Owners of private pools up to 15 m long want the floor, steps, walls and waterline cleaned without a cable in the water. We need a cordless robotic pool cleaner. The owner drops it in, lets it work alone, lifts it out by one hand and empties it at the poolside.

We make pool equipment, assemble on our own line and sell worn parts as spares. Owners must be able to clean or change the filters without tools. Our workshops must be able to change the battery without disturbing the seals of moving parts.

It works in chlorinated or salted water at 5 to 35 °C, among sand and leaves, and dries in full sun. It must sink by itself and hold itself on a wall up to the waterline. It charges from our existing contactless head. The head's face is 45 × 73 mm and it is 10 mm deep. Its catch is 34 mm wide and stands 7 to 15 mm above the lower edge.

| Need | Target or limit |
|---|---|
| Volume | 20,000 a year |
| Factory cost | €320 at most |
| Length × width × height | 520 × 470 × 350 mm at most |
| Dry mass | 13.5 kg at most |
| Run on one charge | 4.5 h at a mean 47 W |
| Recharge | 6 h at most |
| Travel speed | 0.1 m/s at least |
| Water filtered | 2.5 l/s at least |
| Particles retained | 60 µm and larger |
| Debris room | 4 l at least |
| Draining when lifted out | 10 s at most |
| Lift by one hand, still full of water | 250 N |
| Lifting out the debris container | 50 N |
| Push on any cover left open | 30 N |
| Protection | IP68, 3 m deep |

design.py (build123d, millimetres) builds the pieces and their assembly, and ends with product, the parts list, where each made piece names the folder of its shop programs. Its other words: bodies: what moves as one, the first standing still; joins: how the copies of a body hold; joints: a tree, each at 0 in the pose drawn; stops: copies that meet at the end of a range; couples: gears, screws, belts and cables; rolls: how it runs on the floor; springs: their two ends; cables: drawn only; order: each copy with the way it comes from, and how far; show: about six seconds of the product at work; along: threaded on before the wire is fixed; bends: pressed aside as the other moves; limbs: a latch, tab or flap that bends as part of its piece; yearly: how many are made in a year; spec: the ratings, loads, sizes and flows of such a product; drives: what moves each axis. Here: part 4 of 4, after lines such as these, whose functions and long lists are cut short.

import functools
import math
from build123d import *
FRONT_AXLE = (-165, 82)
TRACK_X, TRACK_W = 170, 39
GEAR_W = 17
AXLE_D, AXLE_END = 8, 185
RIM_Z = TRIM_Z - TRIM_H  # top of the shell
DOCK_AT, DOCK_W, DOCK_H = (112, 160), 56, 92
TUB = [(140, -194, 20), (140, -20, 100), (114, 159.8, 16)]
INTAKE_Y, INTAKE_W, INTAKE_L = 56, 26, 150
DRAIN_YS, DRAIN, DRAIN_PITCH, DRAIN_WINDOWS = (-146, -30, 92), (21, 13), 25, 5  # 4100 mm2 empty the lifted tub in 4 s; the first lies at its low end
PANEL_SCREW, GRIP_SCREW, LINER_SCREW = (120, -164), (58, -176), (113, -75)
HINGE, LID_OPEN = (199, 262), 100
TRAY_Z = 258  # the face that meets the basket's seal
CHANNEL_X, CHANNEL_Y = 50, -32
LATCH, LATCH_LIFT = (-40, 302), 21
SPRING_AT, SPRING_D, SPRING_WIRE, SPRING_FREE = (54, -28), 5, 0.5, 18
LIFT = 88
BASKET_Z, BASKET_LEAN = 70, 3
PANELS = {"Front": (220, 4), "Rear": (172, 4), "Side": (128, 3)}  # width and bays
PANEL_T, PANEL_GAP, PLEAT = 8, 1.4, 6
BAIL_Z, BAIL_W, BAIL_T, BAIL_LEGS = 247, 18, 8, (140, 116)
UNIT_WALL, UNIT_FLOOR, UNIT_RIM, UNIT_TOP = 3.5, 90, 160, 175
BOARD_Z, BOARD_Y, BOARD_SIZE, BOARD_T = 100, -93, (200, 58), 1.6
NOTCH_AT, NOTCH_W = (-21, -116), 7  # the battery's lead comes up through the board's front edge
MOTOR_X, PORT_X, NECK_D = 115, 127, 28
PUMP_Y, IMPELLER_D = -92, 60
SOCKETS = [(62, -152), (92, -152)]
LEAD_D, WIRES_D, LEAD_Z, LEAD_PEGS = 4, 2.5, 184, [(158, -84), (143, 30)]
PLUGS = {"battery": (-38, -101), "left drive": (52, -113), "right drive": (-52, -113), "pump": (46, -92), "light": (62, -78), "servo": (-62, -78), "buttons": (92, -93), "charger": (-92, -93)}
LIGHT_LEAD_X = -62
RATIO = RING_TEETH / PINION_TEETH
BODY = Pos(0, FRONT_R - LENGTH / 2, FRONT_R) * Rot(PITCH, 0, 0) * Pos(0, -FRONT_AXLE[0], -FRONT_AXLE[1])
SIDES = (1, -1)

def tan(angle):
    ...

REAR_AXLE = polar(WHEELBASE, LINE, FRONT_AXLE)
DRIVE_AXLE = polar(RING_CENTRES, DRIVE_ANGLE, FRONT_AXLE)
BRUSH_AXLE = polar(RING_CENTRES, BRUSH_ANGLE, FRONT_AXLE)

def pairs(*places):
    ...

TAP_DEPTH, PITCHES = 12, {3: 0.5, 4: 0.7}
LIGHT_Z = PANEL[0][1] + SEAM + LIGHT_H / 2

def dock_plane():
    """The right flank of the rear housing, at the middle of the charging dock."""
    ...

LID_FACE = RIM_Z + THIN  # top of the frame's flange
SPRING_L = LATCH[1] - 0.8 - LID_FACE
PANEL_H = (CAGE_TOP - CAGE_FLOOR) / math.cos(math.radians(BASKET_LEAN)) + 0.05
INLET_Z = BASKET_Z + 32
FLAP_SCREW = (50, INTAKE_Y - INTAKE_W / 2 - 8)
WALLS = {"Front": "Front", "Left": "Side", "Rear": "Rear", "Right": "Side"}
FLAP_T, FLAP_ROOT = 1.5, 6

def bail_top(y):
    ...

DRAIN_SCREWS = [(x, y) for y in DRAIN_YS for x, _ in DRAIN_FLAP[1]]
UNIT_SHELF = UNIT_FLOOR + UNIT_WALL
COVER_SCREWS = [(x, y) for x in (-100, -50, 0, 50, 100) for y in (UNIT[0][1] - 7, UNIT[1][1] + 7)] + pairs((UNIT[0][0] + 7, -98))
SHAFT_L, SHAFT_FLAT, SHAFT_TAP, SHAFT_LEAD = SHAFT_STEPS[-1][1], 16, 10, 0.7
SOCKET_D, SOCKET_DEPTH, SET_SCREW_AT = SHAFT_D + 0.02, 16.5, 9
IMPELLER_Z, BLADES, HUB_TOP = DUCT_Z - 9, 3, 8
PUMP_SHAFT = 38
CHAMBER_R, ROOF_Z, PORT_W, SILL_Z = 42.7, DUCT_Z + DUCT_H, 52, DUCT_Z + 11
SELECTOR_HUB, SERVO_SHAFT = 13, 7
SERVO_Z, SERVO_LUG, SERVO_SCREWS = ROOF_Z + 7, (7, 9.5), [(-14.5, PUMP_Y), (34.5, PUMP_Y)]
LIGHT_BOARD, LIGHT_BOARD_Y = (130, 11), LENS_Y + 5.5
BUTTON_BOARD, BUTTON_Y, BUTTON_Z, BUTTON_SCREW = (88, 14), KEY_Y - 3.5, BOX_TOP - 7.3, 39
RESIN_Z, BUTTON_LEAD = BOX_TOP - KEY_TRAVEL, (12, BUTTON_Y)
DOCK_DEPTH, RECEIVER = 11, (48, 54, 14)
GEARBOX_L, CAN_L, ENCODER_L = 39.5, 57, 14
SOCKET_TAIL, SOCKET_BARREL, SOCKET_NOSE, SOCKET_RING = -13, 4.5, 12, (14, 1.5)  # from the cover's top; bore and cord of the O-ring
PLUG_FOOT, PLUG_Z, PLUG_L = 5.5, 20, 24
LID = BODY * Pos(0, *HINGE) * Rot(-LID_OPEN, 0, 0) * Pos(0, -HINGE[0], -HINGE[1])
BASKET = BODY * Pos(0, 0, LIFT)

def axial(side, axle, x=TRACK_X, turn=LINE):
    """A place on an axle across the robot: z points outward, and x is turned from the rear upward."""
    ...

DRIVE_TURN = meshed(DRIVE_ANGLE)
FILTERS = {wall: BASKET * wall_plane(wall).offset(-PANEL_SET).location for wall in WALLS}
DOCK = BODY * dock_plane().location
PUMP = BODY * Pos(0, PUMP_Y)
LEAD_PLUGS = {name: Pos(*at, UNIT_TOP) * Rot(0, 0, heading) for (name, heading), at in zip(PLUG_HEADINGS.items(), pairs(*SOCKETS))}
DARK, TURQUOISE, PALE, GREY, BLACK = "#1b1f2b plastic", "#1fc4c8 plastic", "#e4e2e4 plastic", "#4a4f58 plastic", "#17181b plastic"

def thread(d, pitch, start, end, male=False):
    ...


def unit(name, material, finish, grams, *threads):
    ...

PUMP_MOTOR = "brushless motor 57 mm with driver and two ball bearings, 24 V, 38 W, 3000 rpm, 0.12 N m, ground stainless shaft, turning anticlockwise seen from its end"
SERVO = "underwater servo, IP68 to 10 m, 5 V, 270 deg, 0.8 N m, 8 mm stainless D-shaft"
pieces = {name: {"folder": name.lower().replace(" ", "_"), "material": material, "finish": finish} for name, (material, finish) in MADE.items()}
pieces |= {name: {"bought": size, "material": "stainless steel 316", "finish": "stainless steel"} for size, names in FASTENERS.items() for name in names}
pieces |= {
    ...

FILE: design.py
    "Pump rotor": unit(PUMP_MOTOR, "stainless steel 316", "stainless steel", 30, thread(3, 0.5, (0, 0, PUMP_SHAFT), (0, 0, PUMP_SHAFT - 9))),
    "Servo": unit(SERVO, "PA6-GF30", BLACK, 48),
    "Servo output": unit(SERVO, "stainless steel 316", "stainless steel", 4.4, thread(3, 0.5, (0, 0, -SERVO_SHAFT), (0, 0, 3))),
    "Charging receiver": unit("inductive charging receiver with CC-CV lithium charger 25.2 V 60 W, potted, with coil, ferrite and magnets", "epoxy", BLACK, 130),
    "Grommet": unit("sealing grommet for a 6 mm hole and a 4 mm cable", "rubber EPDM", "black rubber", 0.3),
    "Potting": unit("polyurethane potting compound", "resin", BLACK, 8),
    "Button potting": unit("polyurethane potting compound", "resin", BLACK, 21),
    "Mesh": unit("polypropylene filter mesh 250 um, as a sleeve", "fabric", "clear", 14),
    **{f"{kind} pleats": unit(f"pleated polyester filter medium 50 um, {width} mm wide", "felt", "#f1efe6 fabric", round(width / 11)) for kind, (width, _) in PANELS.items()},
}
pieces["Brush axle"]["threads"] = [thread(4, 0.7, (0, 0, s * AXLE_END), (0, 0, s * (AXLE_END - TAP_DEPTH))) for s in SIDES]
pieces["Output shaft"]["threads"] = [thread(3, 0.5, (0, 0, SHAFT_L), (0, 0, SHAFT_L - SHAFT_TAP)), thread(4, 0.7, (8, 0, SET_SCREW_AT), (4, 0, SET_SCREW_AT))]


def copies(name, *numbers):
    return [f"{name}-{k}" for k in numbers]


def every(name, count):
    return copies(name, *range(1, count + 1))


def point(frame, *at):
    return [round(v, 2) for v in (frame * Pos(*at)).position]


def way(frame, *toward):
    return [round(v, 5) for v in ((frame * Pos(*toward)).position - frame.position).normalized()]


UP, DOWN, AFT, X = way(BODY, 0, 0, 1), way(BODY, 0, 0, -1), way(BODY, 0, 1, 0), [1, 0, 0]
LID_UP, LID_DOWN = way(LID, 0, 0, 1), way(LID, 0, 0, -1)
HANDS = {"left": (1, [1, 0, 0]), "right": (2, [-1, 0, 0])}


def brush_half(k, sleeve_copy):
    return [f"Brush tube-{k}", *copies("Brush plug", k, k + 4), sleeve_copy]


bodies = {"frame": ["Chassis-1"]}
joints, couples, drives = [], [], []
for hand, (k, _) in HANDS.items():
    x = SIDES[k - 1] * (TRACK_X + GEAR_W / 2)
    bodies[f"{hand} wheel"] = [f"Front wheel-{k}"]
    bodies[f"{hand} pinion"] = [f"{name}-{k}" for name in ("Drive pinion", "Pinion screw", "Output shaft", "Set screw", "Gearbox shaft", "Bearing inner ring")]
    bodies[f"{hand} front brush"] = [f"Brush pinion-{k}", *brush_half(k, f"Front sleeve-{k}")]
    bodies[f"{hand} rear brush"] = [f"Rear wheel-{k}", *brush_half(k + 2, f"Rear sleeve-{k}")]
    for name, at in (("wheel", FRONT_AXLE), ("pinion", DRIVE_AXLE), ("front brush", BRUSH_AXLE), ("rear brush", REAR_AXLE)):
        joints.append({"name": f"{hand} {name}", "type": "hinge", "on": "frame", "moves": f"{hand} {name}", "at": point(BODY, x, *at), "axis": X})
    couples += [
        {"follows": f"{hand} pinion", "drive": f"{hand} wheel", "ratio": RATIO, "between": [f"Drive pinion-{k}", f"Front wheel-{k}"]},
        {"follows": f"{hand} front brush", "drive": f"{hand} wheel", "ratio": RATIO, "between": [f"Brush pinion-{k}", f"Front wheel-{k}"]},
        {"follows": f"{hand} rear brush", "drive": f"{hand} wheel", "between": [f"Rear wheel-{k}", f"Front wheel-{k}"], "belt": f"Track-{k}"},
    ]
    # 1.5 N m and, on the pack's 21.6 V, 99 rpm through 5:1 at 85%; the driver's current limit sets the peak
    drives.append({"joint": f"{hand} wheel", "by": [f"Gearbox-{k}", f"Gearbox shaft-{k}"], "rated": 6.4, "peak": 9, "speed": 119})
bodies |= {
    "impeller": ["Impeller-1", "Impeller screw-1", "Pump rotor-1"],
    "selector": ["Selector-1", "Selector screw-1", "Servo output-1"],
    "lid": ["Lid frame-1", "Lid skin-1", "Window-1", "Outlet grille-1", *every("Pane", 2), *every("Lid screw", 4), *every("Pivot block", 2), *every("Block screw", 2), *every("Latch spring", 2)],
    "latch": ["Paddle-1"],
    "basket": ["Cage-1", "Basket top-1", *every("Basket screw", 4), "Front filter frame-1", "Front pleats-1", "Rear filter frame-1", "Rear pleats-1", *every("Side filter frame", 2), *every("Side pleats", 2),
               "Inner basket-1", "Mesh-1", "Inner rim-1", "Rim seal-1", "Intake flap-1", *every("Flap screw", 2)],
    "bail": ["Bail-1", *every("Bail pivot", 2)],
}
joints += [
    {"name": "impeller", "type": "hinge", "on": "frame", "moves": "impeller", "at": point(PUMP, 0, 0, IMPELLER_Z), "axis": UP},
    {"name": "jet selector", "type": "hinge", "on": "frame", "moves": "selector", "at": point(PUMP, 0, 0, ROOF_Z), "axis": UP, "range": [-90, 90]},
    {"name": "basket", "type": "slide", "on": "frame", "moves": "basket", "at": point(BASKET, 0, INTAKE_Y, BASKET_Z), "axis": UP, "range": [-LIFT, 140], "comes_out": True, "holds_by": "hand"},  # let go, it sinks to its stop
    {"name": "bail", "type": "hinge", "on": "basket", "moves": "bail", "at": point(BASKET, 0, INTAKE_Y, BAIL_Z), "axis": AFT, "range": [-90, 0], "holds_by": "hand"},
    {"name": "lid", "type": "hinge", "on": "frame", "moves": "lid", "at": point(BODY, 0, *HINGE), "axis": X, "range": [0, LID_OPEN], "after": {"bail": -90, "basket": -LIFT, "latch": -LATCH_LIFT}, "holds_by": "hand"},  # open, it leans past centre on its stop
    {"name": "latch", "type": "hinge", "on": "lid", "moves": "latch", "at": point(LID, 0, *LATCH), "axis": X, "range": [-LATCH_LIFT, 0]},
]
drives += [
    {"joint": "impeller", "by": ["Pump motor-1", "Pump rotor-1"], "rated": 0.12, "peak": 0.3, "speed": 16200},
    {"joint": "jet selector", "by": ["Servo-1", "Servo output-1"], "rated": 0.3, "peak": 0.8, "speed": 300},
]

# The mesh is welded on and the pleats are glued in: a torn one is changed with its inner basket or its frame.
# A bearing is pressed up to the collar of the loose output shaft, 8 js5 in a bore of 8 -0.008; its outer ring lies at the neck's shoulder.
joins = [["Bulkhead seal-1", "Bulkhead-1", "glue"], ["Bay seal-1", "Chassis-1", "press"], ["Dock-1", "Rear housing-1", "snap"], ["Potting-1", "Lens-1", "glue"], ["Button potting-1", "Button box-1", "glue"], ["Grommet-1", "Button box-1", "press"],
         ["Inner rim-1", "Inner basket-1", "weld"], ["Mesh-1", "Inner basket-1", "weld"], ["Rim seal-1", "Inner rim-1", "press"],
         *[[seal, "Motor cover-1", "press"] for seal in copies("Lip seal", 5, 6)], *[[magnet, "Keypad-1", "press"] for magnet in every("Key magnet", 3)]]
for kind, k in (("Front", 1), ("Rear", 1), ("Side", 1), ("Side", 2)):
    joins += [[f"{kind} pleats-{k}", f"{kind} filter frame-{k}", "glue"], [f"{kind} filter frame-{k}", "Basket top-1", "snap"]]
for hand, (k, _) in HANDS.items():
    frame = f"{hand.title()} frame-1"
    joins += [[a, b, "press"] for a, b in (
        (f"Brush bush-{k}", frame), (f"Brush bush-{k + 2}", frame), (f"Tail float-{k}", "Chassis-1"), (f"Keel float-{k}", "Chassis-1"), (f"Waist float-{k}", "Bulkhead-1"), (f"Shoulder float-{k}", "Duct-1"),
        (f"Brush pinion-{k}", f"Brush plug-{k}"), (f"Rear wheel-{k}", f"Brush plug-{k + 2}"), (f"Front sleeve-{k}", f"Brush tube-{k}"), (f"Rear sleeve-{k}", f"Brush tube-{k + 2}"),
        (f"Bearing inner ring-{k}", f"Output shaft-{k}"), (f"Lip seal-{k}", f"Drive neck-{k}"),
        (f"Lip seal-{k + 2}", f"Drive neck-{k}"), (f"Hinge pin-{k}", "Hinge bracket-1"))]
    joins += [[f"Track cover-{k}", frame, "snap"], [f"Bail pivot-{k}", "Bail-1", "snap"]]
joins += [[f"Battery pad-{k}", "Motor housing-1" if k < 3 else "Board carrier-1", "glue"] for k in range(1, 5)]
joins += [[f"Brush plug-{k + end}", f"Brush tube-{k}", "glue"] for k in range(1, 5) for end in (0, 4)]


def put(what, toward=None, travel=25, **more):
    return {"put": [what] if isinstance(what, str) else what, **({"from": list(toward), "travel": travel} if toward else {}), **more}


def group(name, *steps):
    return {"group": name, "steps": list(steps)}


def against(toward):
    return [-v for v in toward]


def drive_steps(hand):
    k, out = HANDS[hand]
    fours = range(4 * k - 3, 4 * k + 1)
    return [
        group(f"{hand} drive", put([f"Gearbox-{k}", f"Drive motor-{k}", f"Gearbox shaft-{k}"]), put(f"Motor mount-{k}", out, 30), put(copies("Gearbox screw", *fours), out),
              group(f"{hand} shaft", put(f"Output shaft-{k}"), put([f"Bearing outer ring-{k}", f"Bearing inner ring-{k}"], out, 50)), put(f"@{hand} shaft", out),
              put(f"Set screw-{k}", way(axial(SIDES[k - 1], DRIVE_AXLE, turn=DRIVE_TURN), 1, 0, 0), 12)),
        put(f"@{hand} drive", out, 130),
        group(f"{hand} neck", put(f"Drive neck-{k}"), put(f"Lip seal-{k}", out), put(f"Lip seal-{k + 2}", out), put(f"Neck O-ring-{k}", against(out))),
        put(f"@{hand} neck", out, 75),
        put(copies("Neck screw", *fours), out),
    ]


def frame_steps(hand):
    k, out = HANDS[hand]
    return [group(f"{hand} side", put(f"{hand.title()} frame-1"), put(copies("Brush bush", k, k + 2), against(out), 35)), put(f"@{hand} side", out, 60), put(copies("Frame screw", *range(5 * k - 4, 5 * k + 1)), out, 35),
            put([f"Brush pinion-{k}", f"Rear wheel-{k}"], out, 80)]


def brush_steps(k, sleeve_copy):
    out = X if k % 2 else against(X)
    return [group(f"brush {k}", put(f"Brush tube-{k}"), put(f"Brush plug-{k}", out), put(f"Brush plug-{k + 4}", against(out)), put(sleeve_copy, out, 145)), put(f"@brush {k}", against(X), 320 if k % 2 else 200)]


def track_steps(hand):
    k, out = HANDS[hand]
    return [put(copies("Axle washer", k, k + 2), out), put(copies("Axle screw", k, k + 2), out), put(f"Drive pinion-{k}", out, 30), put(f"Pinion screw-{k}", out),
            put(f"Front wheel-{k}", out, 40), put(f"Wheel cap-{k}", out), put(f"Wheel screw-{k}", out), put(f"Track-{k}", out, 45), put(f"Track cover-{k}", out, 40)]


def filter_steps(wall, k):
    """A panel is stood behind the kerb from inside, and swung out until it snaps home."""
    kind, place = WALLS[wall], FILTERS[wall]
    swing = {"at": point(place, 0, -PANEL_H, -PANEL_T), "axis": way(place, -1, 0, 0), "angle": 4.5}
    lift = [[4 * v for v in UP], [5 * v for v in way(place, 0, 0, -1)], [190 * v for v in UP]]
    return [group(f"{wall} filter", put(f"{kind} filter frame-{k}"), put(f"{kind} pleats-{k}", way(place, 0, 0, -1), 12)), put(f"@{wall} filter", turn=swing, path=lift)]


# The wires under the motor cover let it stand 85 above its place while they are plugged, and the light's lead lets the shell stand 200 above its own.
# A battery is changed from above: the drives, their seals and the running gear stay in place.
DOCK_OUT = way(DOCK, 0, 0, 1)
order = [
    put("Chassis-1"), put(every("Drain flap", len(DRAIN_YS)), DOWN), put(every("Drain screw", len(DRAIN_SCREWS)), DOWN), put(every("Keel float", 2), UP, 160),
    group("motor unit", put("Motor housing-1"), put(copies("Battery pad", 1, 2), UP, 140), *drive_steps("left"), *drive_steps("right"), put("Battery-1", UP, 140),
          group("carrier", put("Board carrier-1"), put(copies("Battery pad", 3, 4), DOWN)), put("@carrier", UP, 80),
          put("Main board-1", UP, 70), put(every("Board screw", 4), UP, 80), put("Housing seal-1", UP),
          group("cover", put("Motor cover-1"), put("Lip seal-5", UP, 40), put("Lip seal-6", UP, 40), put(["Pump motor-1", "Pump rotor-1"], DOWN, 50), put(every("Pump screw", 4), DOWN, 65),
                put(every("Socket O-ring", 4), DOWN), put(every("Socket", 4), DOWN, 40), put(every("Socket nut", 4), UP, 35)),
          put("@cover", UP, 60), put(every("Cover screw", len(COVER_SCREWS)), UP), put("Impeller-1", UP, 30), put("Impeller screw-1", UP),
          group("bulkhead", put("Bulkhead-1"), put("Bulkhead seal-1", in_place="wound"), put(every("Waist float", 2), UP)), put("@bulkhead", UP, 40), put("Shroud-1", UP, 35),
          group("jet selector", put("Duct-1"), put("Selector-1", DOWN, 50), put(["Servo-1", "Servo output-1"], UP), put(every("Servo screw", 2), UP, 30), put("Selector screw-1", DOWN, 50)),
          put("@jet selector", UP), put(every("Duct screw", 4), UP, 70), put("Plug-2", UP), put("Hood-1", UP), put(every("Hood screw", 2), UP, 35)),
    put("@motor unit", UP, 190), put(every("Unit screw", 4), DOWN, 75), put(every("Neck clamp", 2), UP, 110), put(every("Clamp screw", 4), UP), put("Bay seal-1", UP, 70),
    group("rear housing", put("Rear housing-1"), put("Dock-1", DOCK_OUT), put("Charging receiver-1", against(DOCK_OUT)), put(every("Receiver screw", 2), against(DOCK_OUT)),
          group("buttons", put("Button box-1"), put("Grommet-1", DOWN), put("Button board-1", UP), put(every("Button screw", 2), UP), put("Button potting-1", in_place="poured"),
                group("keys", put("Keypad-1"), put(every("Key magnet", 3), DOWN)), put("@keys", UP)),
          put("@buttons", DOWN, 160), put(every("Box screw", 2), DOWN, 160)),
    put("@rear housing", UP, 220), put(every("Housing screw", 4), DOWN, 155), put(copies("Plug", 3, 4), UP), put(every("Shoulder float", 2), UP), put(["Left grille-1", "Right grille-1"], UP, 110),
    group("shell", put("Shell-1"),
          group("front panel", put("Front panel-1"), group("light", put("Lens-1"), put("Light board-1", AFT), put("Potting-1", in_place="poured")), put("@light", AFT, 30), put(every("Lens screw", 2), AFT)),
          put("@front panel", path=[[10 * v for v in AFT], [200 * v for v in DOWN]]), put("Liner-1", path=[[42 * v for v in way(BODY, 0, 2, 1)], [100 * v for v in UP]]), put(every("Liner screw", 2), DOWN, 120),
          group("handle", put("Trim-1"), put("Band-1", UP, 35), put(every("Grip screw", 2), DOWN)), put("@handle", UP, 40), put(every("Band screw", 6), DOWN, 120)),
    put("Plug-1", UP), put("@shell", UP, 220), put(copies("Shell screw", 1, 2), DOWN, 170), put(copies("Shell screw", 3, 4), UP, 55), put(every("Tail float", 2), DOWN, 170),
    *frame_steps("left"), *brush_steps(1, "Front sleeve-1"), *brush_steps(3, "Rear sleeve-1"), put(every("Brush axle", 2), X, 380), *brush_steps(2, "Front sleeve-2"), *brush_steps(4, "Rear sleeve-2"), *frame_steps("right"),
    *track_steps("left"), *track_steps("right"),
    group("lid", put("Lid frame-1"), put(every("Pane", 2), LID_UP, 60), put("Window-1", LID_UP, 60), put("Outlet grille-1", LID_UP, 40), put(every("Pivot block", 2), LID_DOWN, 50), put(every("Latch spring", 2), LID_UP, 30),
          put("Paddle-1", LID_UP, 35), put("Lid skin-1", LID_UP, 45), put([*every("Lid screw", 4), *every("Block screw", 2)], LID_DOWN, 45),
          put("Hinge bracket-1", DOWN, 30), put("Hinge pin-1", X, 60), put("Hinge pin-2", against(X), 60)),
    put("@lid", UP, 60), put(every("Bracket screw", 2), UP, 60),
    group("basket", put("Cage-1"), put("Basket top-1", UP, 30), put(every("Basket screw", 4), UP, 40), *filter_steps("Front", 1), *filter_steps("Rear", 1), *filter_steps("Left", 1), *filter_steps("Right", 2),
          group("inner basket", put("Inner basket-1"), put("Mesh-1", DOWN, 160), put("Intake flap-1", UP, 160), put(every("Flap screw", 2), UP, 170), put("Inner rim-1", UP), put("Rim seal-1", UP)),
          put("@inner basket", UP, 190), put("Bail-1", UP, 40), put("Bail pivot-1", against(AFT)), put("Bail pivot-2", AFT)),
    put("@basket", UP, 150),
]


def lead(*corners, d=LEAD_D):
    """A lead through corners in the body's frame, with every bend rounded."""
    points = [Vector(*c) for c in corners]
    ways = [(b - a).normalized() for a, b in zip(points, points[1:])]
    stations = [(points[0], ways[0])]
    for corner, come, go in zip(points[1:], ways, ways[1:]):
        reach = max(3.3 * d * tan(come.get_angle(go) / 2), d)
        stations += [(corner - come * reach, come), (corner + go * reach, go)]
    stations.append((points[-1], ways[-1]))
    kept = [now for now, after in zip(stations, stations[1:]) if (after[0] - now[0]).length > 2] + stations[-1:]
    return {"d": d, "finish": "black rubber", "through": [["frame", point(BODY, *at), way(BODY, *toward)] for at, toward in kept]}


def from_plug(name, z):
    return [(*PLUGS[name], BOARD_Z + BOARD_T), (*PLUGS[name], z)]


def to_socket(name, *slack):
    """From its plug on the board, by corners in y and z that leave slack, over the drive motor to its socket."""
    x, y = PLUGS[name][0], SOCKETS[0][1]
    return lead(*from_plug(name, slack[0][1]), *[(x, *corner) for corner in slack], (x, y, UNDER_COVER), (x, y, UNIT_TOP + SOCKET_TAIL), d=WIRES_D)


def from_socket(name, run):
    return [tuple((LEAD_PLUGS[name] * Pos(PLUG_L + out, 0, PLUG_Z)).position) for out in (0, run)]


def along_flank(name, side):
    """From its socket over the neck clamp, and aft between the pegs on the flange."""
    (x0, y0), (x1, y1) = LEAD_PEGS
    out = from_socket(name, x0 - SOCKETS[1][0] - PLUG_L)
    return [*out, (side * x0, -128, out[0][2]), (side * x0, y0 - 8, LEAD_Z), (side * x0, y0 + 16, LEAD_Z), (side * x1, y1 - 26, LEAD_Z), (side * x1, y1 + 12, LEAD_Z)]

def drive_lead(name, side):
    (y, z), x = DRIVE_AXLE, side * (MOTOR_X - GEARBOX_L - CAN_L - 7)
    return lead(*from_plug(name, z + 31), (PLUGS[name][0], y, z + 31), (x, y, z + 31), (x, y, z + 17))


def on_receiver(out):
    return tuple(dock_plane().from_local_coords((RECEIVER[0] / 2 + out, LEAD_Z - DOCK_AT[1], -DOCK_DEPTH - RECEIVER[2] / 2)))


# Rails: 21.6 V (18 to 25.2) from the pack through a 7.5 A fuse and the main switch, 2.2 A mean on the longest run, 2.6 A at full
# pump speed and 6 A peak; 5 V, 2 A from the main board's step-down converter; 3.3 V, 0.6 A from its linear regulator.
# The main switch is a transistor that holds itself. The on key sets it; the off key, the charger's voltage and, after a run, the
# controller clear it. The first two need no firmware. Off, the board draws nothing from the pack and no drive has power.
# The receiver (J8) feeds the converter, and charges the pack at 25.2 V, 2.3 A through a switch that the controller closes only while
# the pack's thermistor reads 0 to 45 C; it opens it once a second, to see whether the robot is still docked.
# Battery and its thermistor: J1. Drive motors, 2 A peak each: a DRV8871 each, with their encoders on J2 and J3.
# Pump motor, 1.8 A: its own driver, with speed input and tacho on J4; out of the water it runs free, and the controller switches off.
# Servo, 5 V behind a fuse of its own: J5. Light board, 5 V: J6. Keys (on, off, programme): J7.
# Gyroscope, compass and the microphone for the rattle sit on the main board.
SERVO_LEAD_Z, UNDER_COVER, NOSE_LEAD_Y = SERVO_Z + 19, UNIT_RIM - 8, TUB[0][1] - 4.5
cables = [
    lead(*from_plug("battery", 121), (*NOTCH_AT, 121), (*NOTCH_AT, UNIT_SHELF - 2), d=3.3),
    drive_lead("left drive", 1),
    drive_lead("right drive", -1),
    lead(*from_plug("pump", 148), (PLUGS["pump"][0], -130, 148), (-42, -130, 148), (-42, PUMP_Y, 148), (-42, PUMP_Y, 130), (-27, PUMP_Y, 130), d=WIRES_D),
    *[to_socket(name, (-98, UNDER_COVER), (-98, 120), (-118, 120), (-118, UNDER_COVER)) for name in ("light", "servo")],
    *[to_socket(name, (-66, 118), (-66, UNDER_COVER)) for name in ("buttons", "charger")],
    lead(*from_socket("servo", 58), (20, SOCKETS[0][1], 226), (62, -112, SERVO_LEAD_Z), (62, PUMP_Y, SERVO_LEAD_Z), (30, PUMP_Y, SERVO_LEAD_Z)),
    lead(*from_socket("light", SOCKETS[0][1] - PLUG_L - NOSE_LEAD_Y), *[(LIGHT_LEAD_X, NOSE_LEAD_Y, z) for z in (UNIT_TOP + PLUG_Z, LIGHT_Z)], (LIGHT_LEAD_X, LIGHT_BOARD_Y + BOARD_T, LIGHT_Z)),
    lead(*along_flank("buttons", 1), (125, 166, LEAD_Z), (96, BUTTON_Y, LEAD_Z), (*BUTTON_LEAD, LEAD_Z), (*BUTTON_LEAD, BUTTON_Z)),
    lead(*along_flank("charger", -1), on_receiver(20), on_receiver(0)),
]

product = {
    "name": "Cordless pool cleaner",
    "yearly": 20000,
    "pieces": pieces,
    "bodies": bodies,
    "joins": joins,
    "joints": joints,
    "stops": [
        {"joint": "lid", "at": 0, "between": ["Lid frame-1", "Hinge bracket-1"]},
        {"joint": "lid", "at": LID_OPEN, "between": ["Lid frame-1", "Shell-1"]},
        {"joint": "basket", "at": -LIFT, "between": ["Cage-1", "Chassis-1"]},
        {"joint": "bail", "at": 0, "between": ["Bail-1", "Basket top-1"]},
        {"joint": "bail", "at": -90, "between": ["Bail-1", "Basket top-1"]},
        {"joint": "latch", "at": 0, "between": ["Paddle-1", "Lid skin-1"]},
    ],
    "couples": couples,
    "drives": drives,
    "rolls": {"along": [0, -1, 0], "wheels": []},  # it runs on its two tracks, so no wheel is listed
    "limbs": [{"name": "intake flap", "of": "Intake flap-1", "box": [[-INTAKE_L, FLAP_ROOT, -1], [INTAKE_L, 2 * INTAKE_W, FLAP_T + 1]],
               "at": point(BASKET, 0, FLAP_SCREW[1] + FLAP_ROOT, INLET_Z + FLAP_T), "axis": X, "range": [0, 60]}],  # the suction lifts it
    "bends": [["Rim seal-1", "Lid frame-1"], ["Bay seal-1", "Basket top-1"]],  # the shut lid and the seated basket each bend a seal's lip
    "springs": [{"copy": f"Latch spring-{k + 1}", "from": ["lid", point(LID, *at, LID_FACE)], "to": ["latch", point(LID, *at, LID_FACE + SPRING_L)]} for k, at in enumerate(pairs(SPRING_AT))],
    "cables": cables,
    "order": order,
    "show": [
        {"move": {"bail": -90, "latch": -LATCH_LIFT}, "seconds": 0.6},
        {"move": {"basket": -LIFT}, "seconds": 0.6},
        {"move": {"lid": LID_OPEN}, "seconds": 1},
        {"move": {"latch": 0}, "seconds": 0.3},
        {"move": {"roll": 240, "left wheel": 200, "right wheel": 200, "impeller": 2160, "intake flap": 45}, "light": True, "seconds": 2, "steady": True},
        {"move": {"roll": 360, "left wheel": 300, "right wheel": 300, "impeller": 3240, "jet selector": 90}, "light": True, "seconds": 1, "steady": True},
        {"move": {"roll": 480, "left wheel": 400, "right wheel": 400, "impeller": 4320, "jet selector": -90}, "light": True, "seconds": 1, "steady": True},
    ],
    "spec": {"grams": 12000, "volts": 21.6, "watts": 47, "run_hours": 4.5, "ip": 68,
             "loads": [{"on": "Trim-1", "newtons": 250, "way": UP, "at": point(BODY, 0, GRIP_SCREW[1], RIM_Z)},  # lifted by its handle, full of water
                       {"on": "Lid frame-1", "newtons": 30, "way": LID_UP, "at": point(LID, 0, CHANNEL_Y, TRAY_Z)},  # a push on the open lid
                       {"on": "Bail-1", "newtons": 50, "way": UP, "at": point(BASKET, 0, INTAKE_Y, BAIL_Z + bail_top(INTAKE_Y) - BAIL_T)}]},
}
